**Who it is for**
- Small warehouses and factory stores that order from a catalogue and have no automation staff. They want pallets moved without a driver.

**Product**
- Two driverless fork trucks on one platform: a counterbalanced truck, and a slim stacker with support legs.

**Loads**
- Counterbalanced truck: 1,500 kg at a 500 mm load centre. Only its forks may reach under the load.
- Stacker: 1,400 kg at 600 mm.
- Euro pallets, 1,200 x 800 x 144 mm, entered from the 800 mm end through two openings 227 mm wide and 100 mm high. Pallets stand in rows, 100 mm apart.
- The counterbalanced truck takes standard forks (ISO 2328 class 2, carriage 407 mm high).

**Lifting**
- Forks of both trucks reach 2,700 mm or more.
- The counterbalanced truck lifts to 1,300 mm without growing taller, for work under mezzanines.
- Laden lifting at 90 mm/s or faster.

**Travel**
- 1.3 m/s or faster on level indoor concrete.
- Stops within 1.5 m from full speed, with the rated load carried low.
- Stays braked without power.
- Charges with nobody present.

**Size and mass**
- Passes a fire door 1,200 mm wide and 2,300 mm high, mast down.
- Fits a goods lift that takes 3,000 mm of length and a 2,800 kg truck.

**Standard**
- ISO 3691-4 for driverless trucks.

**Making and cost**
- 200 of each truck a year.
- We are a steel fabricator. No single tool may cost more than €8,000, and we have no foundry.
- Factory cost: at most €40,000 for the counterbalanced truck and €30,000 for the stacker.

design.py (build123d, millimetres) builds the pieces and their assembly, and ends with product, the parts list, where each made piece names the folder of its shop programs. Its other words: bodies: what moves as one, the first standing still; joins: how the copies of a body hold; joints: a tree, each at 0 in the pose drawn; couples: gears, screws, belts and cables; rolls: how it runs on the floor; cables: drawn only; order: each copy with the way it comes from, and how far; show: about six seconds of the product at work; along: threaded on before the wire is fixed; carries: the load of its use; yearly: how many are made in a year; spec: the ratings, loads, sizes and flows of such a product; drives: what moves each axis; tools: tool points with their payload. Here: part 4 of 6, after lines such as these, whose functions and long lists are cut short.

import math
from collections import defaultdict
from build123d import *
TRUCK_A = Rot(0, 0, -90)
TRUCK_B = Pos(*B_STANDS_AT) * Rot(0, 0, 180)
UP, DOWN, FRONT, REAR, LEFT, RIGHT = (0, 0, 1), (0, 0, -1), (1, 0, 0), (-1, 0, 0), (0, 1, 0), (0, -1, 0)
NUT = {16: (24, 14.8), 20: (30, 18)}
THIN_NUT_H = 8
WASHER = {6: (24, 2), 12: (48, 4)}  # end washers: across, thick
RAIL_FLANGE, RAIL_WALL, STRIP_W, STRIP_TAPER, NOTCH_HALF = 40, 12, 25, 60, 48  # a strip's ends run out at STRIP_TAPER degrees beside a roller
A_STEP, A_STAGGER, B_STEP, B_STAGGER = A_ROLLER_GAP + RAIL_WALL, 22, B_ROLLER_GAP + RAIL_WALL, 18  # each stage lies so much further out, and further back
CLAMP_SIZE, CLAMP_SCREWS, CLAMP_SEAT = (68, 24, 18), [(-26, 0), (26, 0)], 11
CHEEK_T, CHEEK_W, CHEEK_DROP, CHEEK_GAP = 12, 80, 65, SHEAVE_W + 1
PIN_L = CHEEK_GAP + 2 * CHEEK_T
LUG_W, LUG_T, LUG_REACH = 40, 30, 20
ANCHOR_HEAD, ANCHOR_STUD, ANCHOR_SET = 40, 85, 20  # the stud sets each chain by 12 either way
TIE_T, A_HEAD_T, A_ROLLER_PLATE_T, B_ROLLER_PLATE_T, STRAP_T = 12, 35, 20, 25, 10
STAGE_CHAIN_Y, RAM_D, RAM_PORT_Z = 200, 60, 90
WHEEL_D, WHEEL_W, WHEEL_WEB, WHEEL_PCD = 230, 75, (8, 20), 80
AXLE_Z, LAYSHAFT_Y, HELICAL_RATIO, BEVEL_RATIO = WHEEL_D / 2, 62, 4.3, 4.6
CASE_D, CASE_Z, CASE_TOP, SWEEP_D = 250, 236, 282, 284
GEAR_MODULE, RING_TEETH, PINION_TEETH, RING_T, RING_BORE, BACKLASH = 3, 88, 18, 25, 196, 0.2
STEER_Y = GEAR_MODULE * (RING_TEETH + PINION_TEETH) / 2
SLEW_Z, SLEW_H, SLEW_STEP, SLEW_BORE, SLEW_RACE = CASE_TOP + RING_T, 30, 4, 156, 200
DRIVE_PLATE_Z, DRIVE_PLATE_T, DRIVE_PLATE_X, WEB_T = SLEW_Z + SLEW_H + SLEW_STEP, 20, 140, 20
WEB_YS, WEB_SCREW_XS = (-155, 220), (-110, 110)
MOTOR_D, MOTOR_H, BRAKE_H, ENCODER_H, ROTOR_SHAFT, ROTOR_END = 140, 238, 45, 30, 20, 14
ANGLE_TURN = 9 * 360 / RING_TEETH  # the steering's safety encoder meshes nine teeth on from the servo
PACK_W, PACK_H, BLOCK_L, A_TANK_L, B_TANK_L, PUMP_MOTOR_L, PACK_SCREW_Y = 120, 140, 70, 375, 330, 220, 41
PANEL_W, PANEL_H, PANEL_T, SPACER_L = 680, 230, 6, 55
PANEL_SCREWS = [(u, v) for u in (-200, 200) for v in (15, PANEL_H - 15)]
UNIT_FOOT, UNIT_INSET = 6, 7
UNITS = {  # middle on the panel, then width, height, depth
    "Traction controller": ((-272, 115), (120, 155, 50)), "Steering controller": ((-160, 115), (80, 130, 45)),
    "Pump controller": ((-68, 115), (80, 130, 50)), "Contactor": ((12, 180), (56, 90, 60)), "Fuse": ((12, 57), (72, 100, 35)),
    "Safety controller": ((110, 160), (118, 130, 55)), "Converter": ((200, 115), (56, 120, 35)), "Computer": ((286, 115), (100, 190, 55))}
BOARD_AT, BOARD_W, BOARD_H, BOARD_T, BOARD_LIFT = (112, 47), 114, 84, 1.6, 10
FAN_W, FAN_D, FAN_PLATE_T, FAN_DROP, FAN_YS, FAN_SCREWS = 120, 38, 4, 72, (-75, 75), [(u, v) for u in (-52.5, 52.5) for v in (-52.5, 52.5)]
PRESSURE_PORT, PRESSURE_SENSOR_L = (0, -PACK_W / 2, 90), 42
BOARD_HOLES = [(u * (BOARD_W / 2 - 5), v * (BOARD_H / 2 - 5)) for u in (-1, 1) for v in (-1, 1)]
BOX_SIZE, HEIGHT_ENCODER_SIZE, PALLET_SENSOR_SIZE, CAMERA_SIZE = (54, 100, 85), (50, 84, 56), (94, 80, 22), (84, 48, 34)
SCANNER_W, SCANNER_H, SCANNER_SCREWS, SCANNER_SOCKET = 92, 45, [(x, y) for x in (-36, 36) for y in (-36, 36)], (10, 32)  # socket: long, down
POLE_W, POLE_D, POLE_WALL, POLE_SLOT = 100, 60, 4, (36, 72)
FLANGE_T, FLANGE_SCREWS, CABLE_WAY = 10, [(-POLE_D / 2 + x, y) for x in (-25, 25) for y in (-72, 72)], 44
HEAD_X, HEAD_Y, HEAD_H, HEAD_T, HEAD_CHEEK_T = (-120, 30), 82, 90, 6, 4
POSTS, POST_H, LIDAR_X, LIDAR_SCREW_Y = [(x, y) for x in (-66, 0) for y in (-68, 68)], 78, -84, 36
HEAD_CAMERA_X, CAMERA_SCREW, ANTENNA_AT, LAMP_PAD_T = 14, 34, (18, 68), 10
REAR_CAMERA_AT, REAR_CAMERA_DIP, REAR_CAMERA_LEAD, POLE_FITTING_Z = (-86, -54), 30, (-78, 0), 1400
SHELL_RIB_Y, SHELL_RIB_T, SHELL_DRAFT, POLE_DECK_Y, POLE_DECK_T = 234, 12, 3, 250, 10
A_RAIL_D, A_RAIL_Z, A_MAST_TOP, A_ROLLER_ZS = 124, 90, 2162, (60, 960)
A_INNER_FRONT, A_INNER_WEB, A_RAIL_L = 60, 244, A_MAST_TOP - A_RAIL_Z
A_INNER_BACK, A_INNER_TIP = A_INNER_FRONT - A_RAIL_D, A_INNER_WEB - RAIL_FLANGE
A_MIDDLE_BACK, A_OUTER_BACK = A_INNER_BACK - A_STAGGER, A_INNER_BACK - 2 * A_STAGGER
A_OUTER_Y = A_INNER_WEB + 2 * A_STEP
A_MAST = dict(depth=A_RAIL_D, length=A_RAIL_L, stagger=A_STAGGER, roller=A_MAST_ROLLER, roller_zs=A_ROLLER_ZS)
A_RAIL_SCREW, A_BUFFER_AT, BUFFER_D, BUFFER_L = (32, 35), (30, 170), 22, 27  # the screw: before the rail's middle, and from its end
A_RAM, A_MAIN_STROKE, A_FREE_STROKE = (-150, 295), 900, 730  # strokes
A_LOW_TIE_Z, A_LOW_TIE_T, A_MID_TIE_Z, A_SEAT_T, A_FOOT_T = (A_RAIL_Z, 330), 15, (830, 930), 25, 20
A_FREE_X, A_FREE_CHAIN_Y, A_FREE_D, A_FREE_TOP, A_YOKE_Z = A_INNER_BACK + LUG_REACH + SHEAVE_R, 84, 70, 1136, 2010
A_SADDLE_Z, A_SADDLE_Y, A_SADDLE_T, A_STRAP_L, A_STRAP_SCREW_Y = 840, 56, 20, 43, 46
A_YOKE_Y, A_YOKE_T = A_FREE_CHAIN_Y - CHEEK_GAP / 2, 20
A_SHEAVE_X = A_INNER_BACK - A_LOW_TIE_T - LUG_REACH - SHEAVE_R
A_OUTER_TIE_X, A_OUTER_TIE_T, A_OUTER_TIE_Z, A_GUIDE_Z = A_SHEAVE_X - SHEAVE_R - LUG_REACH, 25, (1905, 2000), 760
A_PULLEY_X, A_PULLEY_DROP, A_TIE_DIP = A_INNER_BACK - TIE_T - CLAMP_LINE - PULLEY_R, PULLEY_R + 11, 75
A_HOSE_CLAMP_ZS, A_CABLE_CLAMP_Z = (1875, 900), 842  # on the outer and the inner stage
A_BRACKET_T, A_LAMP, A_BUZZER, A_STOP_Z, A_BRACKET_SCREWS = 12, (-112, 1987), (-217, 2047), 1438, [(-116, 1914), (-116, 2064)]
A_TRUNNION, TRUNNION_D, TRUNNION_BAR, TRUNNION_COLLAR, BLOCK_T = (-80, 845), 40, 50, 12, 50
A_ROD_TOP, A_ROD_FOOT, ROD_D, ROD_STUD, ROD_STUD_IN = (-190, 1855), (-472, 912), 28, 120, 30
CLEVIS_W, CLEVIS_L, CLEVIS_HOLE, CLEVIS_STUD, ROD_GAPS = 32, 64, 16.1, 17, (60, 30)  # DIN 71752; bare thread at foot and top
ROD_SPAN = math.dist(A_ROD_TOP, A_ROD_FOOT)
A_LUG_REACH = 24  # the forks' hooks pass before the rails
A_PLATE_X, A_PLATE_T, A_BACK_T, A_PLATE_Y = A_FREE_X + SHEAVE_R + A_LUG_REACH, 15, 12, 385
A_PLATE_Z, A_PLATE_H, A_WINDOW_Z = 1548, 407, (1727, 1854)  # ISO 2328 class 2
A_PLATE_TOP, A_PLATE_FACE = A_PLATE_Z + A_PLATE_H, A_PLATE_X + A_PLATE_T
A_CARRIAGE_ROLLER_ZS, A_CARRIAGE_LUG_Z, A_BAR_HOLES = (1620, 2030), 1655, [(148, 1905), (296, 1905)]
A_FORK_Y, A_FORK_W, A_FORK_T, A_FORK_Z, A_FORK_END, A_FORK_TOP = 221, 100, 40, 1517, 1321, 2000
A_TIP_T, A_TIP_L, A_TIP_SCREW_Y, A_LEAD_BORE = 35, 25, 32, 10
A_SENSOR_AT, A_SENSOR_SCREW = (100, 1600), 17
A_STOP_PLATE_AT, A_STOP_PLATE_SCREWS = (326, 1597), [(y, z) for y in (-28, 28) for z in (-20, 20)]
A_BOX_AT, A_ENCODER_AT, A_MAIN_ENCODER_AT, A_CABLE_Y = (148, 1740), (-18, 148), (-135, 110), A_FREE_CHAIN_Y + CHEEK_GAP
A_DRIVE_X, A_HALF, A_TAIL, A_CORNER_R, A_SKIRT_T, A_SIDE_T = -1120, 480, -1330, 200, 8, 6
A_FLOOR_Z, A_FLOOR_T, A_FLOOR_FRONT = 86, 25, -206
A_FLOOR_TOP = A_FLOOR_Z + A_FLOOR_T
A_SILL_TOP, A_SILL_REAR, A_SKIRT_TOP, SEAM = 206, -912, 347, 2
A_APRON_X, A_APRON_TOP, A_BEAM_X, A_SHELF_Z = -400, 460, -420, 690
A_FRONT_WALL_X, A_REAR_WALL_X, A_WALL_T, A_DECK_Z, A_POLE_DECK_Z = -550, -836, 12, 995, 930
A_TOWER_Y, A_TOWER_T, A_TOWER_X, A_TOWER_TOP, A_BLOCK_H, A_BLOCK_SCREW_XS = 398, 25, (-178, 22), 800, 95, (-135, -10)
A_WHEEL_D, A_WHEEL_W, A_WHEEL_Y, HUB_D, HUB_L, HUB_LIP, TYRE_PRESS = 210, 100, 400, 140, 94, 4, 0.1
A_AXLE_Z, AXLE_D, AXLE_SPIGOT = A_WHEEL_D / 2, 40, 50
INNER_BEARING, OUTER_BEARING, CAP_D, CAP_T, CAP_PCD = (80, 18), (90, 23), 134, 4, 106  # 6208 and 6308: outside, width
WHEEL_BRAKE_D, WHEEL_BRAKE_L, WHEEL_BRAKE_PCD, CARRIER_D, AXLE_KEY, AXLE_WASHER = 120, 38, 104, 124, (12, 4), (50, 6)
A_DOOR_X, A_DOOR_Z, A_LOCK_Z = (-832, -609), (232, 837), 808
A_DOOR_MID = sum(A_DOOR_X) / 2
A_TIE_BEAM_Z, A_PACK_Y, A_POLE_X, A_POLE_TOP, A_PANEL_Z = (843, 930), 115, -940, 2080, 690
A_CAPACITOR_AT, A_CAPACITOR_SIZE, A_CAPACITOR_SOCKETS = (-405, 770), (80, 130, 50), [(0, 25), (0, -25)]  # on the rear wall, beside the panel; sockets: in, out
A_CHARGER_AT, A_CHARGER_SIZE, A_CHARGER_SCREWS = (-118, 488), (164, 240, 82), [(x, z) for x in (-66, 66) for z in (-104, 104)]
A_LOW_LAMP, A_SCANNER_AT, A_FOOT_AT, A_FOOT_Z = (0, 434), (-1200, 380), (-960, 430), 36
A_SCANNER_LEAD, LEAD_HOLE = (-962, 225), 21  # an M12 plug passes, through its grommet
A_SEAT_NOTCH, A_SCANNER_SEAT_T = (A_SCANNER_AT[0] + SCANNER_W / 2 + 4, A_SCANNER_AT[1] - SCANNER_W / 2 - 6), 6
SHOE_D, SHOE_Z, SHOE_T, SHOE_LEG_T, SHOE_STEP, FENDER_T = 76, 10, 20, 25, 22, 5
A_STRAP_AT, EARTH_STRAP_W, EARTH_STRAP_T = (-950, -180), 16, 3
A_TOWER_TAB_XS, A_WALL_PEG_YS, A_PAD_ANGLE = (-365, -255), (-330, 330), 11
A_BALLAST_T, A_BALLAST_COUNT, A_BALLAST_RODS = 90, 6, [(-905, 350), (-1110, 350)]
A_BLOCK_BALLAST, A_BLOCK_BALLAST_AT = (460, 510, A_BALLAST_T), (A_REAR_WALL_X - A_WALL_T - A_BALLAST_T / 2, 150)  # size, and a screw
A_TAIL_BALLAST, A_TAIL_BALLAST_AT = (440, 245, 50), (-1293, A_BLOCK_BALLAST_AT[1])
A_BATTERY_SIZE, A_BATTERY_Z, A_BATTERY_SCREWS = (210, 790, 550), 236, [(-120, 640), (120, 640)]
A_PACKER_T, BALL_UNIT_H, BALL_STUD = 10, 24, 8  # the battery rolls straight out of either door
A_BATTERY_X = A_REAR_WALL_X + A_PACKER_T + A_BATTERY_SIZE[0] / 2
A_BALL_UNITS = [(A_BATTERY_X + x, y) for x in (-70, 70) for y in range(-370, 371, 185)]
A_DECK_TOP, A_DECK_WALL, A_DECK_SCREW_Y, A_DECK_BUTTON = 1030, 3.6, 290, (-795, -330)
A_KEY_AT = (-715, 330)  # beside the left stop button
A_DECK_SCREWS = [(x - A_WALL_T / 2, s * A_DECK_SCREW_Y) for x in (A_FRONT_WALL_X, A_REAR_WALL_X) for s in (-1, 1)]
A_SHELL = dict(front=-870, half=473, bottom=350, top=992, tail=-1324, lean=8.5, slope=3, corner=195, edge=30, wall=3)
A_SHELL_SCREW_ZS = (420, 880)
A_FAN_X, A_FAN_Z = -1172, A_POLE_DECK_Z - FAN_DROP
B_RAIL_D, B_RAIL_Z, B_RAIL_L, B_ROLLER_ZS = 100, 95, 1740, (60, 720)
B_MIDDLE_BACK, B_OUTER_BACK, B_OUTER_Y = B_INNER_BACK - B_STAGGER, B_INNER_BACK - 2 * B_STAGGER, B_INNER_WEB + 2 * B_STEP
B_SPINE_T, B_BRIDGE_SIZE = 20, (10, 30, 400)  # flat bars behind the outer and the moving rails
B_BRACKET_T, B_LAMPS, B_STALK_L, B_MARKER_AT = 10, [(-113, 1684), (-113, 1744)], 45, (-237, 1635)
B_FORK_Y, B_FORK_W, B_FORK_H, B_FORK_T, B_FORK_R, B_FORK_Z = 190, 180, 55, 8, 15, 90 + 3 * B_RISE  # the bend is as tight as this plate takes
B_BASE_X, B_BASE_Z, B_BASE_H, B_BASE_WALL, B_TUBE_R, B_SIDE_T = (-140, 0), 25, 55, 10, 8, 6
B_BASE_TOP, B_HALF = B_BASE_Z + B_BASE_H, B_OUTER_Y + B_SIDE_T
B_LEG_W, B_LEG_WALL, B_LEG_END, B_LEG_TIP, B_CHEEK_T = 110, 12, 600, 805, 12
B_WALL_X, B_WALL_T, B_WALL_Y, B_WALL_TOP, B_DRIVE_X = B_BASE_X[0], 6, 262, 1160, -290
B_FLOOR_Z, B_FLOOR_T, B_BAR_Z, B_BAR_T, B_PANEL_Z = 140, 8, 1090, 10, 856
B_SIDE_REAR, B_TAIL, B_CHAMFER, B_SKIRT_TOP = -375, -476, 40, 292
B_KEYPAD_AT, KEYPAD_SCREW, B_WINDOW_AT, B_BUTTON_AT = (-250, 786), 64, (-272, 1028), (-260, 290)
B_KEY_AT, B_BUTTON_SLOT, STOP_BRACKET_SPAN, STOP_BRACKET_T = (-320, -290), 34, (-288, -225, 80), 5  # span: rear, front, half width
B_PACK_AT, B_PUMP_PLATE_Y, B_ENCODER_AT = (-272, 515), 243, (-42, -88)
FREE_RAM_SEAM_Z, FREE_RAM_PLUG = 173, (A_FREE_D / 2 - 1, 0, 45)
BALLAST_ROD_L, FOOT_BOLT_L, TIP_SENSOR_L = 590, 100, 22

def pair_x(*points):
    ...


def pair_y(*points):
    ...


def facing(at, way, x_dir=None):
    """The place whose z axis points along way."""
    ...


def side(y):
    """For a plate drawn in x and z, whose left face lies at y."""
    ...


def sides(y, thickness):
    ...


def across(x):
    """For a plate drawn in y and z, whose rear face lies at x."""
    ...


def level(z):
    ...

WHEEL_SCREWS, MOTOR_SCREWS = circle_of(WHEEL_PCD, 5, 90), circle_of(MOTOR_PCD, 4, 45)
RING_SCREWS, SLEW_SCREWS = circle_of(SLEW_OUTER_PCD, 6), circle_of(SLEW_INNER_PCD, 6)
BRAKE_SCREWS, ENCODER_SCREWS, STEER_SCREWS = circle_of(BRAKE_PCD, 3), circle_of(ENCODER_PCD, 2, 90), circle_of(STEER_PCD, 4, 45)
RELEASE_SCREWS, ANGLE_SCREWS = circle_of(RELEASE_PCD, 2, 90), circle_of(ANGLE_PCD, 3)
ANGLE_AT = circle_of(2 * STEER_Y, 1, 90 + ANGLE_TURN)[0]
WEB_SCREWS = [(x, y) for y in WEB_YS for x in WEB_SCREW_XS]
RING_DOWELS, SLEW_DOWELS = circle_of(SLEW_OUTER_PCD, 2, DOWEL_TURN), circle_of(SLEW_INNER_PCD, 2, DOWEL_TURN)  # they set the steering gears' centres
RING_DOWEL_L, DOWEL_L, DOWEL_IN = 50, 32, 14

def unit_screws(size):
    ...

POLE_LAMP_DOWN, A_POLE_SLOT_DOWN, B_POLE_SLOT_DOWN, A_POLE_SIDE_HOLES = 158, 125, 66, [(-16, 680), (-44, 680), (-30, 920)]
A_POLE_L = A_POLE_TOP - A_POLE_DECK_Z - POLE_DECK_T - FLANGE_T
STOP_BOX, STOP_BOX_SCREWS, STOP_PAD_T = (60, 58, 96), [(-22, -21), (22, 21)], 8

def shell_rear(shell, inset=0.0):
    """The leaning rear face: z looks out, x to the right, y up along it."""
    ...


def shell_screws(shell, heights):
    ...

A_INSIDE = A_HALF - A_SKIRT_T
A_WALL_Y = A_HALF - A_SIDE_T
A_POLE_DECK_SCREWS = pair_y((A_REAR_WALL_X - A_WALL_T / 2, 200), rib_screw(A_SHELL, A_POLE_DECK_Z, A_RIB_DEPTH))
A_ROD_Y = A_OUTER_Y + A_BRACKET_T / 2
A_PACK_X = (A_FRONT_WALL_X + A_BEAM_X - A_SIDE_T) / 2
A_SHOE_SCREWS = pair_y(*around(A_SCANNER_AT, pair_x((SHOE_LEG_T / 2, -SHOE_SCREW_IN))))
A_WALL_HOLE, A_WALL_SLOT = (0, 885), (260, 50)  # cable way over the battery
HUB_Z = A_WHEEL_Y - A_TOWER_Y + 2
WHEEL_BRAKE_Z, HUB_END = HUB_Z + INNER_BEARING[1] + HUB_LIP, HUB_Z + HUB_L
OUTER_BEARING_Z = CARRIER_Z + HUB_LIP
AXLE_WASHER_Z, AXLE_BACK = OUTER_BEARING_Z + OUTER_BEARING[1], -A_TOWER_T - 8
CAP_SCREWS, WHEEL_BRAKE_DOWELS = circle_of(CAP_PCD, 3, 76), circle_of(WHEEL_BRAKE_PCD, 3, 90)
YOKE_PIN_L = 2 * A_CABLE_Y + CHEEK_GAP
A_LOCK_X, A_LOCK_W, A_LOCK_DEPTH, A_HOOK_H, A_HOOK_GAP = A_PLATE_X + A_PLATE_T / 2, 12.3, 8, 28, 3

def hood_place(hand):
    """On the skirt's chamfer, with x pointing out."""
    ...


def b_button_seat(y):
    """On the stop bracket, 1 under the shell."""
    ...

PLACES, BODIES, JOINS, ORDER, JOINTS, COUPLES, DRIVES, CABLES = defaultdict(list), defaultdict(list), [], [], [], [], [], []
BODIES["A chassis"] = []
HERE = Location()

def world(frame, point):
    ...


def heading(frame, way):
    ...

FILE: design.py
class Bench:
    """Where one group is built. Places and ways are given in the frame of its truck."""

    def __init__(self, name, frame, body):
        self.name, self.frame, self.body, self.steps = name, frame, body, []

    def copy(self, piece, place, body):
        PLACES[piece].append(self.frame * place)
        name = f"{piece}-{len(PLACES[piece])}"
        BODIES[body or self.body].append(name)
        return name

    def step(self, names, way, travel):
        """way: where it comes from, or a list of moves from its place outward."""
        moves = {"path": [heading(self.frame, m) for m in way]} if isinstance(way, list) else {"from": heading(self.frame, way), "travel": travel}
        self.steps.append({"put": names, **moves})

    def put(self, piece, place, way=UP, travel=300, body=None, **joins):
        name = self.copy(piece, place, body)
        self.step([name], way, travel)
        JOINS.extend([name, other, kind] for kind, others in joins.items() for other in ([others] if isinstance(others, str) else others))
        return name

    def each(self, piece, places, way=UP, travel=300, body=None, **joins):
        """Copies that go in together."""
        names = [self.copy(piece, place, body) for place in places]
        self.step(names, way, travel)
        JOINS.extend([name, other, kind] for name in names for kind, other in joins.items())
        return names

    def unit(self, parts, way=UP, travel=300):
        """The parts (piece, place, body) of one bought unit."""
        names = [self.copy(*part) for part in parts]
        self.step(names, way, travel)
        return names

    def screws(self, piece, place, points, z, way=UP, body=None):
        """Screws at points of a place's xy plane, their heads bearing at its height z and looking along its way."""
        out = tuple(heading(place, way))
        length = int(piece.rpartition("x")[2])
        return self.each(piece, [place * facing((x, y, z), way) for x, y in points], out, length + 15, body)

    def add(self, group, way=UP, travel=300):
        ORDER.append({"group": group.name, "steps": group.steps})
        self.step(["@" + group.name], way, travel)

    def aside(self, name, body=None):
        return Bench(name, self.frame, body or self.body)

    def joint(self, kind, name, on, at, axis, moves=None, **words):
        JOINTS.append({"name": name, "type": kind, "on": on, "moves": moves or name, "at": world(self.frame, at), "axis": heading(self.frame, axis),
                       **words})


HANDS = ((1, "left", LEFT, RIGHT), (-1, "right", RIGHT, LEFT))  # sign of y, name, outward, inward


def side_of(hand, y, thickness):
    return sides(y, thickness)[hand < 0]


def outward(hand, x, y, z, x_dir=FRONT):
    return facing((x, hand * y, z), (0, hand, 0), x_dir)


def fit_rollers(bench, truck, seats):
    """seats: each pivot's place, with the piece that it is welded to. The pivots go in last, shimmed to the welded frame's width."""
    ways = [tuple(heading(place, UP)) for place, _ in seats]
    for (place, on), way in zip(seats, ways):
        bench.put(f"{truck} roller shim", place, way, 40)
        bench.put(f"{truck} roller pivot", place, way, 40, weld=on)
    for (place, _), way in zip(seats, ways):
        bench.put(f"{truck} mast roller", place, way, 50)


def moving_rails(bench, truck, mast, front, web, z):
    """A stage's two I rails; gives their channels, and the seats of their rollers."""
    back, rails, seats = front - mast["depth"], [], []
    x = (front + back) / 2
    for hand, word, out, _ in HANDS:
        rails.append(bench.put(f"{truck} {word} roller rail", Pos(x, hand * web, z) * Rot(0, 0, 90 + 90 * hand), out))
        for which, at in (("front", front - RAIL_WALL / 2), ("lower", back + RAIL_WALL / 2), ("upper", back + RAIL_WALL / 2)):
            bench.put(f"{truck} {which} strip", Pos(at, hand * web, z) * Rot(0, 0, 90 - 90 * hand), out, 60, weld=rails[-1])
        if truck == "B":
            thick, _, long = B_BRIDGE_SIZE
            bench.put("B rail bridge", Pos(back - thick / 2, hand * (web - RAIL_FLANGE / 2), z + B_ROLLER_ZS[1] - long / 2), REAR, 60, weld=rails[-1])
        seats += [(outward(hand, x - mast["stagger"], web, z + up), rails[-1]) for up in mast["roller_zs"]]
    return rails, seats


def weld_lugs(bench, face, way, ys, z, on, piece="Anchor lug", reach=LUG_REACH):
    """Lugs whose undersides lie at z, reaching out from a face that looks along way."""
    places = [facing((face + way[0] * reach, y, z), UP, way) for y in ys]
    for place in places:
        bench.put(piece, place, way, 60, weld=on)
    return places


def fit_anchors(bench, lugs, body=None):
    bench.each("Thin nut M16", [lug * level(LUG_T) for lug in lugs], UP, 20, body)
    bench.each("Chain anchor", [lug * level(LUG_T + ANCHOR_SET) for lug in lugs], UP, ANCHOR_STUD + 2, body)
    bench.each("Nut M16", [lug * level(-NUT[16][1]) for lug in lugs], DOWN, 40, body)
    bench.each("Thin nut M16", [lug * level(-NUT[16][1] - THIN_NUT_H) for lug in lugs], DOWN, 25, body)


def weld_cheeks(bench, x, ys, z, on, piece="Sheave cheek"):
    for y in ys:
        for face in (y - CHEEK_GAP / 2, y + CHEEK_GAP / 2 + CHEEK_T):
            bench.put(piece, Pos(x, 0, z) * side(face), DOWN, 60, weld=on)


def fit_sheave(bench, name, on, x, y, z, way, piece="Sheave"):
    place = Pos(x, 0, z) * side(y)
    if piece == "Sheave":
        wheel = bench.aside(name, name)
        wheel.put("Needle bearing", place, LEFT, 60, press=wheel.put(piece, place))
        bench.add(wheel, way, 160)
    else:
        bench.put(piece, place, way, 160, name)
    bench.joint("hinge", name, on, (x, y, z), LEFT)


def hang_sheave(bench, name, on, x, y, z, inward, piece="Sheave"):
    """inward: the side, along y, from which its pin goes in."""
    fit_sheave(bench, name, on, x, y, z, REAR, piece)
    bench.put("Sheave pin", Pos(x, 0, z) * side(y), (0, inward, 0), PIN_L + 5, on)
    bench.screws("Screw M6x30", across(x), [(y + inward * (CHEEK_GAP + CHEEK_T) / 2, z)], -CHEEK_W / 2, DOWN, on)


def fit_clamp(bench, piece, at, way, body=None, screw="Screw M6x20"):
    """Its lines run upright."""
    place = facing(at, way, LEFT)
    bench.put(piece, place, way, 40, body)
    bench.screws(screw, place, CLAMP_SCREWS, CLAMP_SEAT, UP, body)


def fit_rams(bench, truck, at, foot_z, head_z, foot_t, port_angle=0):
    rams = [bench.unit([(f"{truck} ram barrel", Pos(x, y, foot_z) * Rot(0, 0, math.copysign(port_angle, y)), None),
                        (f"{truck} ram rod", Pos(x, y, head_z), f"{truck} middle")], UP, 2100) for x, y in pair_y(at)]
    bench.screws("Screw M12x35", HERE, pair_y(at), foot_z - foot_t, DOWN)
    return rams


def fit_drive(bench, truck, x, way, brake_piece="Brake"):
    """Builds the steered drive wheel aside, and bolts it to the chassis."""
    chassis, steering, wheel, layshaft, rotor, pinion, feeler = (f"{truck} {n}"
        for n in ("chassis", "steering", "traction", "layshaft", "traction rotor", "steering pinion", "encoder pinion"))
    b = Bench(f"{truck} drive unit", bench.frame * Pos(x, 0, 0), steering)
    axle, top = facing((0, 0, AXLE_Z), LEFT, FRONT), DRIVE_PLATE_Z + DRIVE_PLATE_T
    case, output, lay, first = b.unit([("Gearbox case", HERE, None), ("Gearbox output", axle, wheel),
                                    ("Gearbox layshaft", Pos(0, LAYSHAFT_Y, 0), layshaft), ("Gearbox input", HERE, rotor)])
    tyre = b.put("Drive wheel", axle, RIGHT, 200, wheel)
    b.screws("Screw M12x25", axle, WHEEL_SCREWS, WHEEL_WEB[0], DOWN, wheel)
    motor = b.unit([("Motor stator", level(CASE_TOP), None), ("Motor rotor", level(CASE_TOP), rotor)])
    b.screws("Screw M6x25", HERE, MOTOR_SCREWS, CASE_TOP + 12)
    brake = level(CASE_TOP + MOTOR_H)
    b.unit([(brake_piece, brake, None), (f"{brake_piece} disc", brake, rotor)])
    b.screws("Screw M6x55", brake, BRAKE_SCREWS, BRAKE_H)
    b.put("Motor encoder", brake * level(BRAKE_H))
    b.screws("Screw M4x40", brake, ENCODER_SCREWS, BRAKE_H + ENCODER_H)
    b.each(f"Dowel 8x{RING_DOWEL_L}", [Pos(u, v, CASE_TOP - DOWEL_IN) for u, v in RING_DOWELS], UP, 60, press=case)
    gear = b.put("Ring gear", level(CASE_TOP), UP, 350)
    _, race = b.unit([("Slewing outer ring", level(SLEW_Z), None), ("Slewing inner ring", level(SLEW_Z), chassis)], UP, 350)
    b.screws("Screw M8x60", HERE, RING_SCREWS, SLEW_Z + SLEW_H - 9)
    b.each(f"Dowel 8x{DOWEL_L}", [Pos(u, v, DRIVE_PLATE_Z - DOWEL_IN) for u, v in SLEW_DOWELS], UP, 60, chassis, press=race)
    b.put("Drive plate", level(DRIVE_PLATE_Z), UP, 350, chassis)
    b.screws("Screw M8x35", HERE, SLEW_SCREWS, top, UP, chassis)
    servo, keyed = Pos(0, STEER_Y, top), Pos(0, STEER_Y, CASE_TOP - 1)
    steer = b.unit([("Steering motor", servo, chassis), ("Steering shaft", servo, pinion)], UP, 350)
    b.screws("Screw M6x25", servo, STEER_SCREWS, 10, UP, chassis)
    small = b.put("Pinion", keyed, DOWN, 300, pinion)
    b.put("End washer M6", keyed * level(-WASHER[6][1]), DOWN, 300, pinion)
    b.screws("Screw M6x16", keyed, [(0, 0)], -WASHER[6][1], DOWN, pinion)
    encoder = Pos(*ANGLE_AT, top)
    _, measuring = b.unit([("Steering encoder", encoder, chassis), ("Encoder pinion", encoder * Rot(0, 0, ANGLE_TURN), feeler)], UP, 120)
    b.screws("Screw M5x12", encoder, ANGLE_SCREWS, UNIT_FOOT, UP, chassis)
    bench.add(b, way)
    bench.screws("Screw M10x40", Pos(x, 0, 0), WEB_SCREWS, top)
    b.joint("hinge", steering, chassis, (0, 0, SLEW_Z), UP, range=[-90, 90])
    b.joint("hinge", pinion, chassis, (0, STEER_Y, top), UP)
    b.joint("hinge", feeler, chassis, (*ANGLE_AT, top), UP)
    b.joint("hinge", wheel, steering, (0, 0, AXLE_Z), LEFT)
    b.joint("hinge", layshaft, steering, (0, LAYSHAFT_Y, 200), UP)
    b.joint("hinge", rotor, steering, (0, 0, CASE_TOP + 100), UP)
    COUPLES.extend([{"follows": pinion, "drive": steering, "ratio": -RING_TEETH / PINION_TEETH, "between": [small, gear]},
                    {"follows": feeler, "drive": steering, "ratio": -RING_TEETH / PINION_TEETH, "between": [measuring, gear]},
                    {"follows": layshaft, "drive": wheel, "ratio": BEVEL_RATIO, "between": [lay, output], "unit": True},
                    {"follows": rotor, "drive": layshaft, "ratio": -HELICAL_RATIO, "between": [first, lay], "unit": True}])
    # traction: 6 N m at 2400 rpm through 19.8 : 1; steering: 1.3 N m at 3000 rpm through 50 : 1 and 88 : 18
    DRIVES.extend([{"joint": wheel, "by": motor, "rated": 110, "peak": 360, "speed": 720, "brake": True},
                   {"joint": steering, "by": steer, "rated": 270, "peak": 540, "speed": 70}])
    return tyre


def fit_pack(bench, truck, place, way, screw_way):
    bench.unit([("Power pack", place, None), (f"{truck} oil tank", place, None)], way)
    bench.put("Pressure sensor", place * facing(PRESSURE_PORT, RIGHT), tuple(heading(place, RIGHT)), 25)
    bench.each("Screw M10x20", [place * facing((x, y, -A_SIDE_T), DOWN) for x, y in pair_y((0, PACK_SCREW_Y))], screw_way)


def fit_unit(bench, piece, place, size, way, body=None):
    name = bench.put(piece, place, way, 120, body)
    bench.screws("Screw M5x12", place, unit_screws(size), UNIT_FOOT, UP, body)
    return name


def panel_place(wall_x, z):
    return facing((wall_x - SPACER_L, 0, z), REAR, RIGHT)


def fit_panel(bench, truck, place):
    bench.each("Panel spacer", [place * Pos(u, v, -SPACER_L) for u, v in PANEL_SCREWS], REAR, 30)
    b, board = bench.aside(f"{truck} electrics"), place * Pos(*BOARD_AT, PANEL_T)
    b.put("Panel", place)
    b.each("Board spacer", [board * Pos(u, v, 0) for u, v in BOARD_HOLES], REAR, 30)
    b.put("Relay board", board * level(BOARD_LIFT), REAR, 100)
    b.screws("Screw M3x6", board, BOARD_HOLES, BOARD_LIFT + BOARD_T)
    for piece, (at, size) in UNITS.items():
        fit_unit(b, piece, place * Pos(*at, PANEL_T), size, REAR)
    bench.add(b, [(-10, 0, 0), (0, 0, 310), (-500, 0, 0)])
    bench.screws("Screw M6x16", place, PANEL_SCREWS, PANEL_T)


def fan_place(x, deck_z, y=0):
    return facing((x, y, deck_z - FAN_DROP), REAR, RIGHT)


def fit_pole_deck(bench, truck, z, fan_x, stop_ys=()):
    b = bench.aside(f"{truck} pole deck with its fans")
    deck = b.put(f"{truck} pole deck", level(z))
    b.put("Fan plate", fan_place(fan_x, z) * level(-FAN_PLATE_T), DOWN, weld=deck)
    for y in stop_ys:
        b.put("Stop bracket", Pos(0, y, 0), weld=deck)
    for y in stop_ys:
        button_nut(b, "Stop button", b_button_seat(y), STOP_BRACKET_T)
    for y in FAN_YS:
        b.put("Fan", fan_place(fan_x, z, y), REAR, 80)
        b.screws("Screw M4x45", fan_place(fan_x, z, y), FAN_SCREWS, FAN_D)
    bench.add(b)


def fit_pole(bench, truck, x, top, length, ears=()):
    b, head, foot = bench.aside(f"{truck} sensor pole"), Pos(x, 0, top), Pos(x, 0, top - length - FLANGE_T)
    lid = head * level(HEAD_H)
    tube_ = b.put(f"{truck} pole", head)
    b.put("Pole flange", foot, DOWN, weld=tube_)
    for y, z in ears:
        b.put("Pole ear", across(x - TIE_T) * Pos(y, z), (0, math.copysign(1, y), 0), weld=tube_)
    pad = head * facing((-POLE_D, 0, -POLE_LAMP_DOWN), REAR, DOWN)
    b.put("Lamp pad", pad, REAR, weld=tube_)
    base = b.put("Head base", head, weld=tube_)
    cheeks = [b.put("Head cheek", head * side_of(hand, HEAD_Y, HEAD_CHEEK_T), out, weld=base) for hand, _, out, _ in HANDS]
    b.put("Head lid", lid * level(-HEAD_T), weld=cheeks)
    dipped = head * Pos(REAR_CAMERA_AT[0], 0, REAR_CAMERA_AT[1]) * Rot(0, 0, 180) * Rot(0, REAR_CAMERA_DIP, 0)
    b.put("Camera seat", dipped * level(-HEAD_T), REAR, weld=cheeks)
    fitting = facing((x - POLE_D, 0, POLE_FITTING_Z), REAR, LEFT)
    if truck == "A":  # its start and reset keys, and B's sounder
        b.put("Keypad", fitting, REAR)
        b.screws("Button screw M6x10", fitting, pair_y((0, KEYPAD_SCREW)), 4)
    else:
        b.put("Lamp pad", fitting, REAR, weld=tube_)
        b.put("Buzzer", fitting * level(LAMP_PAD_T), REAR)
    b.put("Grommet 6", head * Pos(*REAR_CAMERA_LEAD), UP, 30)
    b.put("Head camera", dipped, tuple(heading(dipped, FRONT)), 100)
    b.screws("Screw M5x12", dipped, pair_y((0, CAMERA_SCREW)), -HEAD_T, DOWN)
    b.put("Head camera", head * Pos(HEAD_CAMERA_X, 0, HEAD_T), FRONT)
    b.screws("Screw M5x12", head, pair_y((HEAD_CAMERA_X, CAMERA_SCREW)), 0, DOWN)
    b.put("Lidar", lid * Pos(LIDAR_X, 0, 0))
    b.screws("Screw M5x12", lid, pair_y((LIDAR_X, LIDAR_SCREW_Y)), UNIT_FOOT)
    b.each("Guard post", [lid * Pos(u, v, 0) for u, v in POSTS])
    b.put("Head guard", lid * level(POST_H))
    b.screws("Button screw M5x12", lid, POSTS, POST_H + HEAD_CHEEK_T)
    b.put("Antenna", head * facing((*ANTENNA_AT, 0), DOWN), DOWN, 30)
    b.put("Spot lamp", pad * level(LAMP_PAD_T), REAR)
    bench.add(b, REAR, 700)
    bench.screws("Screw M8x20", foot, FLANGE_SCREWS, FLANGE_T)


def screw_cover(bench, place, points, screw="Button screw M6x16"):
    """Wide washers spread the screws' load."""
    bench.each("End washer M6", [place * Pos(u, v, 0) for u, v in points], tuple(heading(place, UP)), 30)
    bench.screws(screw, place, points, WASHER[6][1])


def screw_shell(bench, shell, heights):
    rear = shell_rear(shell)
    screw_cover(bench, rear.location, [tuple(rear.to_local_coords(at))[:2] for at in shell_screws(shell, heights)])


def pin_clevis(bench, hand, x, z):
    inward = (0, -hand, 0)
    bench.put("Clevis pin", outward(hand, x, A_ROD_Y + CLEVIS_W / 2, z), (0, hand, 0), 55)
    bench.put("Lock nut M12", facing((x, hand * (A_ROD_Y - CLEVIS_W / 2), z), inward, UP), inward, 20)


def fit_scanner(bench, place, way):
    bench.put("Scanner", place, way, 200)
    bench.screws("Screw M5x50", place, SCANNER_SCREWS, -SCANNER_H, DOWN)


def button_nut(bench, piece, place, wall):
    way = tuple(heading(place, UP))
    bench.put(piece, place, way, 80)
    bench.put("Button nut", place * level(-wall - 7), tuple(-v for v in way), 45)


# ---------------------------------------------------------------- truck A
a = Bench("A", TRUCK_A, "A chassis")
a_floor = a.put("A floor", level(A_FLOOR_Z))
a_towers = [a.put("A tower", side_of(hand, A_TOWER_Y - A_TOWER_T, A_TOWER_T), weld=a_floor) for hand, *_ in HANDS]
for (hand, _, out, inward), tower in zip(HANDS, a_towers):
    a.put("Stub axle", outward(hand, 0, A_TOWER_Y, A_AXLE_Z), inward, weld=tower)
    a.put("A tower flange", Pos(0, 0 if hand > 0 else -(A_OUTER_Y + 4) - (A_TOWER_Y - A_TOWER_T), 0) * across(A_TOWER_X[1] - TIE_T), FRONT,
          weld=tower)
    a.put("A fender", level(A_AXLE_Z + 113 + A_SKIRT_T / 2) * Rot(90 - 90 * hand, 0, 0) * level(-A_SKIRT_T / 2), out, weld=tower)
for y in WEB_YS:
    a.put("A drive web", Pos(A_DRIVE_X, 0, 0) * side(y + WEB_T / 2), weld=a_floor)
a_rear_wall = a.put("A rear wall", across(A_REAR_WALL_X - A_WALL_T), weld=a_floor)
a_front_wall = a.put("A front wall", across(A_FRONT_WALL_X - A_WALL_T), weld=a_floor)
a.put("A battery tray", level(A_BATTERY_Z - BALL_UNIT_H - A_SKIRT_T), UP, 900, weld=[a_rear_wall, a_front_wall])
for y, _ in A_BATTERY_SCREWS:
    a.put("A battery packer", across(A_REAR_WALL_X) * Pos(y, 0), FRONT, 60, weld=a_rear_wall)
a.put("A apron", across(A_APRON_X - A_SKIRT_T), weld=[a_floor, *a_towers])
a_shelf = a.put("A pump shelf", level(A_SHELF_Z - A_SIDE_T), weld=a_front_wall)
a.put("A pump beam", across(A_BEAM_X - A_SIDE_T), weld=a_shelf)
a_skirt = a.put("A skirt", HERE, REAR, 600, weld=a_floor)
for (hand, _, out, inward), tower in zip(HANDS, a_towers):
    a.put("A shell rib", side_of(hand, SHELL_RIB_Y, SHELL_RIB_T), weld=a_floor)
    a.put("A tie beam", side_of(hand, A_ROD_Y - TIE_T / 2, TIE_T), FRONT, 420, weld=[a_front_wall, a_rear_wall])
    sill = a.put("A sill", side_of(hand, A_INSIDE, A_SKIRT_T), out, weld=a_floor)
    a.put("A sill top", level(A_SILL_TOP - A_SKIRT_T / 2) * Rot(90 - 90 * hand, 0, 0) * level(-A_SKIRT_T / 2), weld=[sill, tower])
    a.put("A scanner seat", level(A_FLOOR_TOP - A_SCANNER_SEAT_T / 2) * Rot(90 - 90 * hand, 0, 0) * level(-A_SCANNER_SEAT_T / 2), DOWN, 60,
          weld=[a_floor, a_skirt])
    corner = Vector(-math.sin(math.radians(A_PAD_ANGLE)), hand * math.cos(math.radians(A_PAD_ANGLE)), 0)
    a.put("A corner pad", facing(Vector(A_TAIL + A_CORNER_R, hand * (A_HALF - A_CORNER_R), 0) + corner * A_CORNER_R, corner,
                                 Vector(UP).cross(corner)), tuple(corner), weld=a_skirt)
    a.put("A lower panel", side_of(hand, A_WALL_Y, A_SIDE_T), out, weld=[a_front_wall, a_rear_wall])
    panel = a.put("A side panel", side_of(hand, A_WALL_Y, A_SIDE_T), out, weld=[a_front_wall, a_rear_wall])
    a.put("A door keep", side_of(hand, A_WALL_Y - A_SKIRT_T, A_SKIRT_T), UP, 300, weld=panel)

a_tyres = []
for hand, word, out, inward in HANDS:
    place, name = outward(hand, 0, A_TOWER_Y, A_AXLE_Z), f"A {word} load wheel"
    w = a.aside(name, name)
    hub = w.put("Wheel hub", place)
    a_tyres.append(w.put("Load tyre", place, out, press=hub))
    w.each(f"Dowel 8x{DOWEL_L}", [place * Pos(u, v, WHEEL_BRAKE_Z - DOWEL_L / 2) for u, v in WHEEL_BRAKE_DOWELS], out, 110, press=hub)
    w.unit([("Wheel brake", place, "A chassis"), ("Wheel brake discs", place, None)], out)
    carrier = w.put("Bearing carrier", place, out, press=hub)
    for size, z, way, seat in (("6208", HUB_Z, inward, hub), ("6308", OUTER_BEARING_Z, out, carrier)):
        outer, _ = w.unit([(f"Bearing {size} outer ring", place * level(z), None), (f"Bearing {size} inner ring", place * level(z), "A chassis")], way)
        JOINS.append([outer, seat, "press"])
    a.add(w, out)
    a.put("Axle washer", place * level(AXLE_WASHER_Z), out)
    a.screws("Countersunk screw M10x25", place, [(0, 0)], AXLE_WASHER_Z + AXLE_WASHER[1])
    a.put("Hub cap", place * level(HUB_END), out, body=name)
    a.screws("Button screw M8x16", place, CAP_SCREWS, HUB_END + CAP_T, UP, name)
    a.joint("hinge", name, "A chassis", (0, hand * (A_WHEEL_Y + A_WHEEL_W / 2), A_AXLE_Z), LEFT)

a.each("Thin nut M16", [Pos(x, y, A_FLOOR_Z - THIN_NUT_H) for x, y in pair_y(A_FOOT_AT)], DOWN, 100)
a.each("Foot bolt", [facing((x, y, A_FOOT_Z + 10), DOWN) for x, y in pair_y(A_FOOT_AT)], DOWN, 100)
for (hand, word, *_), at, lead in zip(HANDS, pair_y(A_SCANNER_AT), pair_y(A_SCANNER_LEAD)):
    fit_scanner(a, Pos(*at, A_FLOOR_TOP - A_SCANNER_SEAT_T), DOWN)
    a.put("Grommet 25", Pos(*lead, A_FLOOR_Z), UP, 40)
    g, inboard = a.aside(f"A {word} scanner guard"), Pos(*at, 0) * Rot(0, 0, -90 * hand)
    shoe = g.put("Scanner shoe", inboard * level(SHOE_Z))
    for place in sides(0, SHOE_LEG_T):
        g.put("Shoe leg", inboard * place, weld=shoe)
    g.put("Shoe fender", Pos(*at, SHOE_Z + SHOE_T) * Rot(0, 0, 125 * hand), weld=shoe)
    a.add(g, DOWN)
a.screws("Screw M10x40", HERE, A_SHOE_SCREWS, A_FLOOR_Z - SHOE_STEP, DOWN)
a.put("Earthing strap", Pos(*A_STRAP_AT, A_FLOOR_Z), DOWN, 30)
a.screws("Button screw M6x16", HERE, [A_STRAP_AT], A_FLOOR_Z - EARTH_STRAP_T, DOWN)
A_BALLAST_TOP = A_FLOOR_TOP + A_BALLAST_T * A_BALLAST_COUNT
a.each("Ballast rod", [Pos(x, y, A_FLOOR_Z + 2 + BALLAST_ROD_L) for x, y in pair_y(*A_BALLAST_RODS)], UP, 60)
for k in range(A_BALLAST_COUNT):
    a.each("A ballast", [level(A_FLOOR_TOP + A_BALLAST_T * (k + 0.5)) * Rot(90 - 90 * hand, 0, 0) * level(-A_BALLAST_T / 2) for hand, *_ in HANDS],
           UP, 1000)
a.each("Nut M20", [Pos(x, y, A_BALLAST_TOP) for x, y in pair_y(*A_BALLAST_RODS)], UP, 60)
a.put("A ballast block", level(A_FLOOR_TOP) * across(A_REAR_WALL_X - A_WALL_T - A_BALLAST_T), UP, 1000)
a.put("A tail ballast", level(A_FLOOR_TOP) * across(A_TAIL_BALLAST_AT[0] - A_TAIL_BALLAST[2] / 2), UP, 1000)
a.screws("Screw M12x45", HERE, pair_y(A_BLOCK_BALLAST_AT, A_TAIL_BALLAST_AT), A_FLOOR_Z, DOWN)
for x in (A_REAR_WALL_X, A_FRONT_WALL_X):
    a.put("Edge guard", across(x - A_WALL_T) * Pos(*A_WALL_HOLE), FRONT, 30)
a.each("Ball unit", [Pos(x, y, A_BATTERY_Z - BALL_UNIT_H) for x, y in A_BALL_UNITS], UP, 30)
a.put("A battery", Pos(A_BATTERY_X, 0, A_BATTERY_Z), RIGHT, 1000)
a.screws("Screw M10x40", across(A_REAR_WALL_X - A_WALL_T), A_BATTERY_SCREWS, 0, DOWN)
a_drive_tyre = fit_drive(a, "A", A_DRIVE_X, [(0, 0, 1300)])
A_PACK = facing((A_PACK_X, A_PACK_Y, A_SHELF_Z), UP, LEFT)
fit_pack(a, "A", A_PACK, [(0, -37, 0), (0, 0, 500)], [(0, 0, -100), (400, 0, 0)])
A_PANEL = panel_place(A_REAR_WALL_X - A_WALL_T, A_PANEL_Z)
fit_panel(a, "A", A_PANEL)
A_CAPACITOR = facing((A_REAR_WALL_X - A_WALL_T, *A_CAPACITOR_AT), REAR, RIGHT)
fit_unit(a, "Capacitor buffer", A_CAPACITOR, A_CAPACITOR_SIZE, REAR)
fit_pole_deck(a, "A", A_POLE_DECK_Z, A_FAN_X)
a.screws("Screw M6x20", HERE, A_POLE_DECK_SCREWS, A_POLE_DECK_Z + POLE_DECK_T)
fit_pole(a, "A", A_POLE_X, A_POLE_TOP, A_POLE_L)

A_ROD_WAY = (Vector(A_ROD_TOP[0], 0, A_ROD_TOP[1]) - Vector(A_ROD_FOOT[0], 0, A_ROD_FOOT[1])).normalized()
for hand, word, out, _ in HANDS:
    r, along, back = a.aside(f"A {word} tie rod"), tuple(A_ROD_WAY), tuple(-A_ROD_WAY)
    foot = facing((A_ROD_FOOT[0], hand * A_ROD_Y, A_ROD_FOOT[1]), along, Vector(LEFT).cross(A_ROD_WAY))
    r.put("Tie rod", foot * level(CLEVIS_L + ROD_GAPS[0]))
    for end, way in ((foot, back), (foot * level(ROD_SPAN) * Rot(0, 180, 0), along)):
        r.put("Rod stud", end * level(36 + ROD_STUD), way, 100)
        r.put("Thin nut M16", end * level(CLEVIS_L), way, 60)
        r.put("Clevis", end, way, 60)
    a.add(r, along, 200)
    pin_clevis(a, hand, *A_ROD_FOOT)

# the outer stage, with its rams
mast = a.aside("A mast")
a_foot = mast.put("A mast foot", level(A_RAIL_Z - A_FOOT_T))
A_OUTER_X = A_OUTER_BACK + A_RAIL_D / 2
a_outer = [mast.put("A rail", place, weld=a_foot)
           for place in (Pos(A_OUTER_X, A_OUTER_Y, A_MAST_TOP) * Rot(180, 0, 0), Pos(A_OUTER_X, -A_OUTER_Y, A_RAIL_Z))]
mast.put("A ram guide", level(A_GUIDE_Z), REAR, weld=a_outer)
a_brackets = [mast.put("A mast bracket", side_of(hand, A_OUTER_Y, A_BRACKET_T), out, weld=rail_) for (hand, _, out, _), rail_ in zip(HANDS, a_outer)]
a_outer_tie = mast.put("A outer tie", across(A_OUTER_TIE_X - A_OUTER_TIE_T), REAR, weld=a_brackets)
a_outer_lugs = weld_lugs(mast, A_OUTER_TIE_X, FRONT, (STAGE_CHAIN_Y, -STAGE_CHAIN_Y), A_OUTER_TIE_Z[0] + 8, a_outer_tie)
A_CLAMP_PAD_X = A_OUTER_TIE_X - A_OUTER_TIE_T - TIE_T
mast.put("Clamp pad", across(A_CLAMP_PAD_X) * Pos(0, A_HOSE_CLAMP_ZS[0]), REAR, weld=a_outer_tie)
A_STOP = Pos(A_OUTER_X, 0, A_STOP_Z) * side(-A_OUTER_Y)
mast.put("Stop pad", A_STOP, RIGHT, weld=a_outer[1])
for (hand, word, out, _), rail_ in zip(HANDS, a_outer):
    pivot = mast.aside(f"A {word} trunnion")
    pad = pivot.put("Trunnion pad", side_of(hand, A_OUTER_Y, STRAP_T))
    pivot.put("Trunnion", outward(hand, A_TRUNNION[0], A_OUTER_Y, A_TRUNNION[1]), out, weld=pad)
    mast.add(pivot, out)
    JOINS.append([pad, rail_, "weld"])
for hand, word, out, _ in HANDS:
    end = outward(hand, A_TRUNNION[0], A_TOWER_Y, A_TRUNNION[1])
    mast.put(f"{word.capitalize()} trunnion block", side_of(hand, A_TOWER_Y - BLOCK_T, BLOCK_T), out)
    mast.put("Trunnion cap", end, out)
    mast.screws("Button screw M8x16", end, [(0, 0)], CAP_T)
fit_anchors(mast, a_outer_lugs)
fit_clamp(mast, "Hose clamp", (A_CLAMP_PAD_X, 0, A_HOSE_CLAMP_ZS[0]), REAR)
for place in (Pos(*A_MAIN_ENCODER_AT, A_RAIL_Z), Pos(*A_ENCODER_AT, A_RAIL_Z) * Rot(0, 0, 90)):
    fit_unit(mast, "Height encoder", place, HEIGHT_ENCODER_SIZE, UP)
A_HEAD_Z = A_MAST_TOP - A_HEAD_T
a_rams = fit_rams(mast, "A", A_RAM, A_RAIL_Z, A_HEAD_Z, A_FOOT_T)

# the middle stage
m = a.aside("A middle stage", "A middle")

rails, seats = moving_rails(m, "A", A_MAST, A_INNER_FRONT - A_STAGGER, A_INNER_WEB + A_STEP, A_RAIL_Z)
m.put("A middle tie", across(A_MIDDLE_BACK - TIE_T), REAR, weld=rails)
head = m.put("A middle head", level(A_HEAD_Z), REAR, weld=rails)
weld_cheeks(m, A_SHEAVE_X, (STAGE_CHAIN_Y, -STAGE_CHAIN_Y), A_HEAD_Z - CHEEK_DROP, head)
weld_cheeks(m, A_PULLEY_X, (0,), A_HEAD_Z - A_PULLEY_DROP, head, "Pulley cheek")
fit_rollers(m, "A", seats)
mast.add(m, UP, 2200)
mast.screws("Screw M12x55", HERE, pair_y(A_RAM), A_MAST_TOP, UP, "A middle")

# the inner stage, with the free-lift ram
i = a.aside("A inner stage", "A inner")
rails, seats = moving_rails(i, "A", A_MAST, A_INNER_FRONT, A_INNER_WEB, A_RAIL_Z)
i.put("A inner head", level(A_MAST_TOP - A_SEAT_T), weld=rails)
low_tie = i.put("A inner low tie", across(A_INNER_BACK - A_LOW_TIE_T), REAR, weld=rails)
mid_tie = i.put("A inner mid tie", across(A_INNER_BACK - TIE_T), REAR, weld=rails)
seat = i.put("A ram seat", level(A_RAIL_Z), FRONT, weld=low_tie)
for place in sides(40, TIE_T):
    i.put("A ram seat rib", place, FRONT, weld=[low_tie, seat])
saddle = i.put("Ram saddle", Pos(A_FREE_X, 0, A_SADDLE_Z), FRONT, weld=mid_tie)
a_inner_lugs = weld_lugs(i, A_INNER_BACK - A_LOW_TIE_T, REAR, (STAGE_CHAIN_Y, -STAGE_CHAIN_Y), A_LOW_TIE_Z[1] - LUG_T - 10, low_tie)
a_free_lugs = weld_lugs(i, A_INNER_BACK, FRONT, (A_FREE_CHAIN_Y, -A_FREE_CHAIN_Y), A_MID_TIE_Z[1] - LUG_T - 10, mid_tie)
fit_rollers(i, "A", seats)
i.each("Buffer", [Pos(x, y, A_MAST_TOP - A_SEAT_T) for x, y in pair_y(A_BUFFER_AT)], DOWN, 30)
i.screws("Button screw M8x40", HERE, pair_y(A_BUFFER_AT), A_MAST_TOP)
fit_anchors(i, a_inner_lugs)
fit_anchors(i, a_free_lugs)
for y, z in pair_x((A_CABLE_Y, A_CABLE_CLAMP_Z)):
    fit_clamp(i, "Cable clamp", (A_INNER_BACK, y, z), FRONT)

y_ = a.aside("A yoke frame", "A yoke")
yoke_top = y_.put("Yoke top", Pos(A_FREE_X, 0, A_YOKE_Z + CHEEK_DROP))
for place in sides(A_YOKE_Y - CHEEK_T, CHEEK_T):
    y_.put("Sheave cheek", Pos(A_FREE_X, 0, A_YOKE_Z) * place, DOWN, weld=yoke_top)
a_free_ram = y_.unit([("Free ram barrel", Pos(A_FREE_X, 0, A_RAIL_Z + A_SEAT_T), "A inner"),
                      ("Free ram rod", Pos(A_FREE_X, 0, A_YOKE_Z + CHEEK_DROP), None)], DOWN)
y_.screws("Screw M12x35", HERE, [(A_FREE_X, 0)], A_YOKE_Z + CHEEK_DROP + A_YOKE_T)
y_.put("Yoke pin", Pos(A_FREE_X, 0, A_YOKE_Z) * side(0), LEFT)
for hand, word, out, _ in HANDS:
    fit_sheave(y_, f"A {word} yoke sheave", "A yoke", A_FREE_X, hand * A_FREE_CHAIN_Y, A_YOKE_Z, out)
    fit_sheave(y_, f"A {word} cable sheave", "A yoke", A_FREE_X, hand * A_CABLE_Y, A_YOKE_Z, out, "Cable sheave")
    end = outward(hand, A_FREE_X, YOKE_PIN_L / 2, A_YOKE_Z)
    y_.put("End washer M12", end, out)
    y_.screws("Screw M12x25", end, [(0, 0)], WASHER[12][1])
i.add(y_, FRONT)
i.screws("Screw M12x45", HERE, [(A_FREE_X, 0)], A_RAIL_Z, DOWN)
i.screws("Button screw M8x10", Pos(A_FREE_X, 0, A_RAIL_Z + A_SEAT_T) * facing(FREE_RAM_PLUG, FRONT), [(0, 0)], 0)
i.put("Ram strap", Pos(A_FREE_X, 0, A_SADDLE_Z), FRONT)
i.screws("Screw M8x40", across(A_FREE_X), pair_x((A_STRAP_SCREW_Y, A_SADDLE_Z + A_SADDLE_T / 2)), 24)

# the carriage runs into the inner stage from below
c = a.aside("A carriage frame", "A carriage")
plate = c.put("A carriage plate", across(A_PLATE_X))
a_carriage_lugs = weld_lugs(c, A_PLATE_X, REAR, (A_FREE_CHAIN_Y, -A_FREE_CHAIN_Y), A_CARRIAGE_LUG_Z, plate, "A carriage lug", A_LUG_REACH)
face, seats = A_INNER_WEB - A_STEP, []
for hand, *_ in HANDS:
    back = c.put("A carriage back", Pos(A_PLATE_X - A_BACK_T / 2, hand * A_BOX_AT[0], 0) * Rot(0, 0, 90 - 90 * hand) * across(-A_BACK_T / 2), REAR,
                 weld=plate)
    bearer = c.put("A roller plate", side_of(hand, face - A_ROLLER_PLATE_T, A_ROLLER_PLATE_T), REAR, weld=back)
    seats += [(outward(hand, A_INNER_FRONT - A_RAIL_D / 2, face, z), bearer) for z in A_CARRIAGE_ROLLER_ZS]
fit_rollers(c, "A", seats)
fit_anchors(c, a_carriage_lugs)
for at in pair_x(A_BOX_AT):
    fit_unit(c, "Junction box", facing((A_PLATE_X - A_BACK_T, *at), REAR, RIGHT), BOX_SIZE, REAR)
i.add(c, DOWN, 2100)
mast.add(i, UP, 2200)
for hand, word, *_ in HANDS:
    hang_sheave(mast, f"A {word} mast sheave", "A middle", A_SHEAVE_X, hand * STAGE_CHAIN_Y, A_HEAD_Z - CHEEK_DROP, -hand)
hang_sheave(mast, "A hose sheave", "A middle", A_PULLEY_X, 0, A_HEAD_Z - A_PULLEY_DROP, 1, "Hose pulley")
fit_clamp(mast, "Hose clamp", (A_INNER_BACK - TIE_T, 0, A_HOSE_CLAMP_ZS[1]), REAR, "A inner")
a.add(mast, FRONT, 600)
a.screws("Screw M12x120", HERE, pair_y(*[(x, A_TOWER_Y - A_TOWER_T / 2) for x in A_BLOCK_SCREW_XS]), A_TOWER_TOP + A_BLOCK_H)
a_forks = []
for hand, word, out, _ in HANDS:
    pin_clevis(a, hand, *A_ROD_TOP)
    a.put("Spot lamp", outward(hand, A_LAMP[0], A_OUTER_Y + A_BRACKET_T, A_LAMP[1]), out)
    a.put("Buzzer", outward(hand, A_BUZZER[0], A_OUTER_Y + A_BRACKET_T, A_BUZZER[1]), out)
    a.screws("Button screw M6x10", side(hand * (A_OUTER_Y + A_BRACKET_T)), A_BRACKET_SCREWS, 0, (0, 0, -hand))
    a.screws("Button screw M8x10", outward(hand, A_OUTER_X + A_RAIL_SCREW[0], A_OUTER_Y, A_MAST_TOP - A_RAIL_SCREW[1]), [(0, 0)], 0)
    a_forks.append(a.put("A fork", side(hand * A_FORK_Y + A_FORK_W / 2), out, 400, "A carriage"))
    a.screws("Screw M12x50", HERE, [(A_LOCK_X, hand * A_FORK_Y)], A_FORK_TOP, UP, "A carriage")
    a.screws("Set screw M10x30", HERE, [(A_LOCK_X, hand * A_FORK_Y)], A_PLATE_Z - 30, DOWN, "A carriage")  # draws the fork down on its hook
    tip, stop, sensor = (across(x) * Pos(hand * y, z)
                         for x, (y, z) in ((A_FORK_END, (A_FORK_Y, A_FORK_Z - A_TIP_T / 2)), (A_PLATE_FACE, A_STOP_PLATE_AT),
                                           (A_PLATE_FACE, A_SENSOR_AT)))
    a.put("Fork tip", tip, FRONT, body="A carriage")
    a.screws("Button screw M8x40", tip, pair_x((A_TIP_SCREW_Y, 0)), A_TIP_L, UP, "A carriage")
    a.put("Tip sensor", tip * level(A_TIP_L), FRONT, body="A carriage")
    a.put("Fork stop", stop, FRONT, body="A carriage")
    a.screws("Button screw M8x20", stop, A_STOP_PLATE_SCREWS, A_SKIRT_T, UP, "A carriage")
    a.put("Pallet sensor", sensor, FRONT, body="A carriage")
    a.screws("Button screw M6x35", sensor, pair_x((A_SENSOR_SCREW, 0)), PALLET_SENSOR_SIZE[2], UP, "A carriage")
box = A_STOP * level(STOP_PAD_T)
a.unit([("Stop box", box, None), ("Stop box collar", box * level(STOP_BOX[2]), None), ("Stop box button", box * level(STOP_BOX[2]), None)], RIGHT)
a.screws("Screw M5x50", box, STOP_BOX_SCREWS, 44)
charger = side(-A_TOWER_Y) * Pos(*A_CHARGER_AT)
a.put("Charger", charger, RIGHT)
a.screws("Screw M6x90", charger, A_CHARGER_SCREWS, A_CHARGER_SIZE[2] - 8)
a.put("Spot lamp", outward(-1, A_LOW_LAMP[0], A_TOWER_Y, A_LOW_LAMP[1]), RIGHT)

a.put("A shell", HERE, REAR, 700)
screw_shell(a, A_SHELL, A_SHELL_SCREW_ZS)
deck = a.aside("A deck with its switches")
deck.put("A deck", HERE)
for at in pair_y(A_DECK_BUTTON):
    button_nut(deck, "Stop button", Pos(*at, A_DECK_TOP), A_DECK_WALL)
button_nut(deck, "Key switch", Pos(*A_KEY_AT, A_DECK_TOP), A_DECK_WALL)
a.add(deck, [(0, 0, 60), (0, 0, 1)])
screw_cover(a, level(A_DECK_TOP), A_DECK_SCREWS)
for hand, word, out, inward in HANDS:
    door = a.aside(f"A {word} door")
    tongue = door.put("A door tongue", side_of(hand, A_WALL_Y - CAP_T, CAP_T))
    for piece in ("A door", "A door foot"):
        door.put(piece, side_of(hand, A_WALL_Y, A_SIDE_T), out, weld=tongue)
    a.add(door, [(0, hand * 8, 30), (0, hand * 300, 0)])
    a.steps[-1]["turn"] = {"at": world(TRUCK_A, (0, hand * A_WALL_Y, A_DOOR_Z[0])), "axis": heading(TRUCK_A, FRONT), "angle": -15 * hand}
    a.screws("Button screw M8x16", outward(hand, A_DOOR_MID, A_HALF, A_LOCK_Z), [(0, 0)], 0)

# ---------------------------------------------------------------- truck B
b = Bench("Truck B", TRUCK_B, "B chassis")
B_BASE_MID = B_BASE_Z + B_BASE_H / 2
b_base = b.put("B base", Pos(sum(B_BASE_X) / 2, 0, B_BASE_MID) * side(B_OUTER_Y))
b_outer, b_spines = [], []
for hand, word, out, inward in HANDS:
    y = hand * B_FORK_Y
    leg = b.put("B leg", Pos(0, y, B_BASE_MID) * across(B_BASE_X[1]), FRONT, weld=b_base)
    cheeks = [b.put("B leg cheek", Pos(0, y, 0) * place, FRONT, weld=leg) for place in sides(B_LEG_W / 2 - B_CHEEK_T, B_CHEEK_T)]
    b.put("B leg nose", Pos(0, y, 0) * across(B_LEG_TIP - B_CHEEK_T), FRONT, weld=cheeks)
    pad = b.put("B mast pad", level((B_BASE_TOP + B_RAIL_Z) / 2) * Rot(90 - 90 * hand, 0, 0) * level((B_BASE_TOP - B_RAIL_Z) / 2), weld=b_base)
    upright = b.aside(f"B {word} upright")
    b_outer.append(upright.put("B rail", Pos(B_OUTER_BACK + B_RAIL_D / 2, hand * B_OUTER_Y, B_RAIL_Z) * Rot(0, 0, 90 + 90 * hand)))
    b_spines.append(upright.put("B rail spine", Pos(B_OUTER_BACK - B_SPINE_T / 2, hand * (B_OUTER_Y - RAIL_FLANGE / 2), B_RAIL_Z), REAR, 60,
                                weld=b_outer[-1]))
    b.add(upright)
    JOINS.extend([part, pad, "weld"] for part in (b_outer[-1], b_spines[-1]))
b_wall = b.put("B wall", across(B_WALL_X - B_WALL_T), REAR, weld=b_base)
b_floor = b.put("B floor", level(B_FLOOR_Z), REAR, weld=b_wall)
b.put("B top bar", level(B_BAR_Z), REAR, weld=b_wall)
b_webs = [b.put("B drive web", Pos(B_DRIVE_X, 0, 0) * side(y + WEB_T / 2), weld=b_floor) for y in WEB_YS]
b.put("B pump plate", side(B_PUMP_PLATE_Y + B_SIDE_T), weld=[b_floor, b_wall])
b_skirt = b.put("B skirt", HERE, REAR, weld=b_floor)
b_brackets = []
for (hand, word, out, inward), rail_, spine in zip(HANDS, b_outer, b_spines):
    flank = b.aside(f"B {word} side")
    flank_plate = flank.put("B side plate", side_of(hand, B_OUTER_Y, B_SIDE_T))
    flank.put("B base plug", side_of(hand, B_OUTER_Y - TIE_T, TIE_T), inward, weld=flank_plate)
    b.add(flank, out)
    JOINS.extend([flank_plate, other, "weld"] for other in (rail_, b_base, b_floor))
    b_brackets.append(b.put("B mast bracket", side_of(hand, B_OUTER_Y, B_BRACKET_T), out, weld=[rail_, spine]))
    b.put("Scanner hood", hood_place(hand), weld=b_skirt)
b.put("B battery shelf", level(B_SKIRT_TOP - B_FLOOR_T), weld=[b_webs[0], flank_plate])
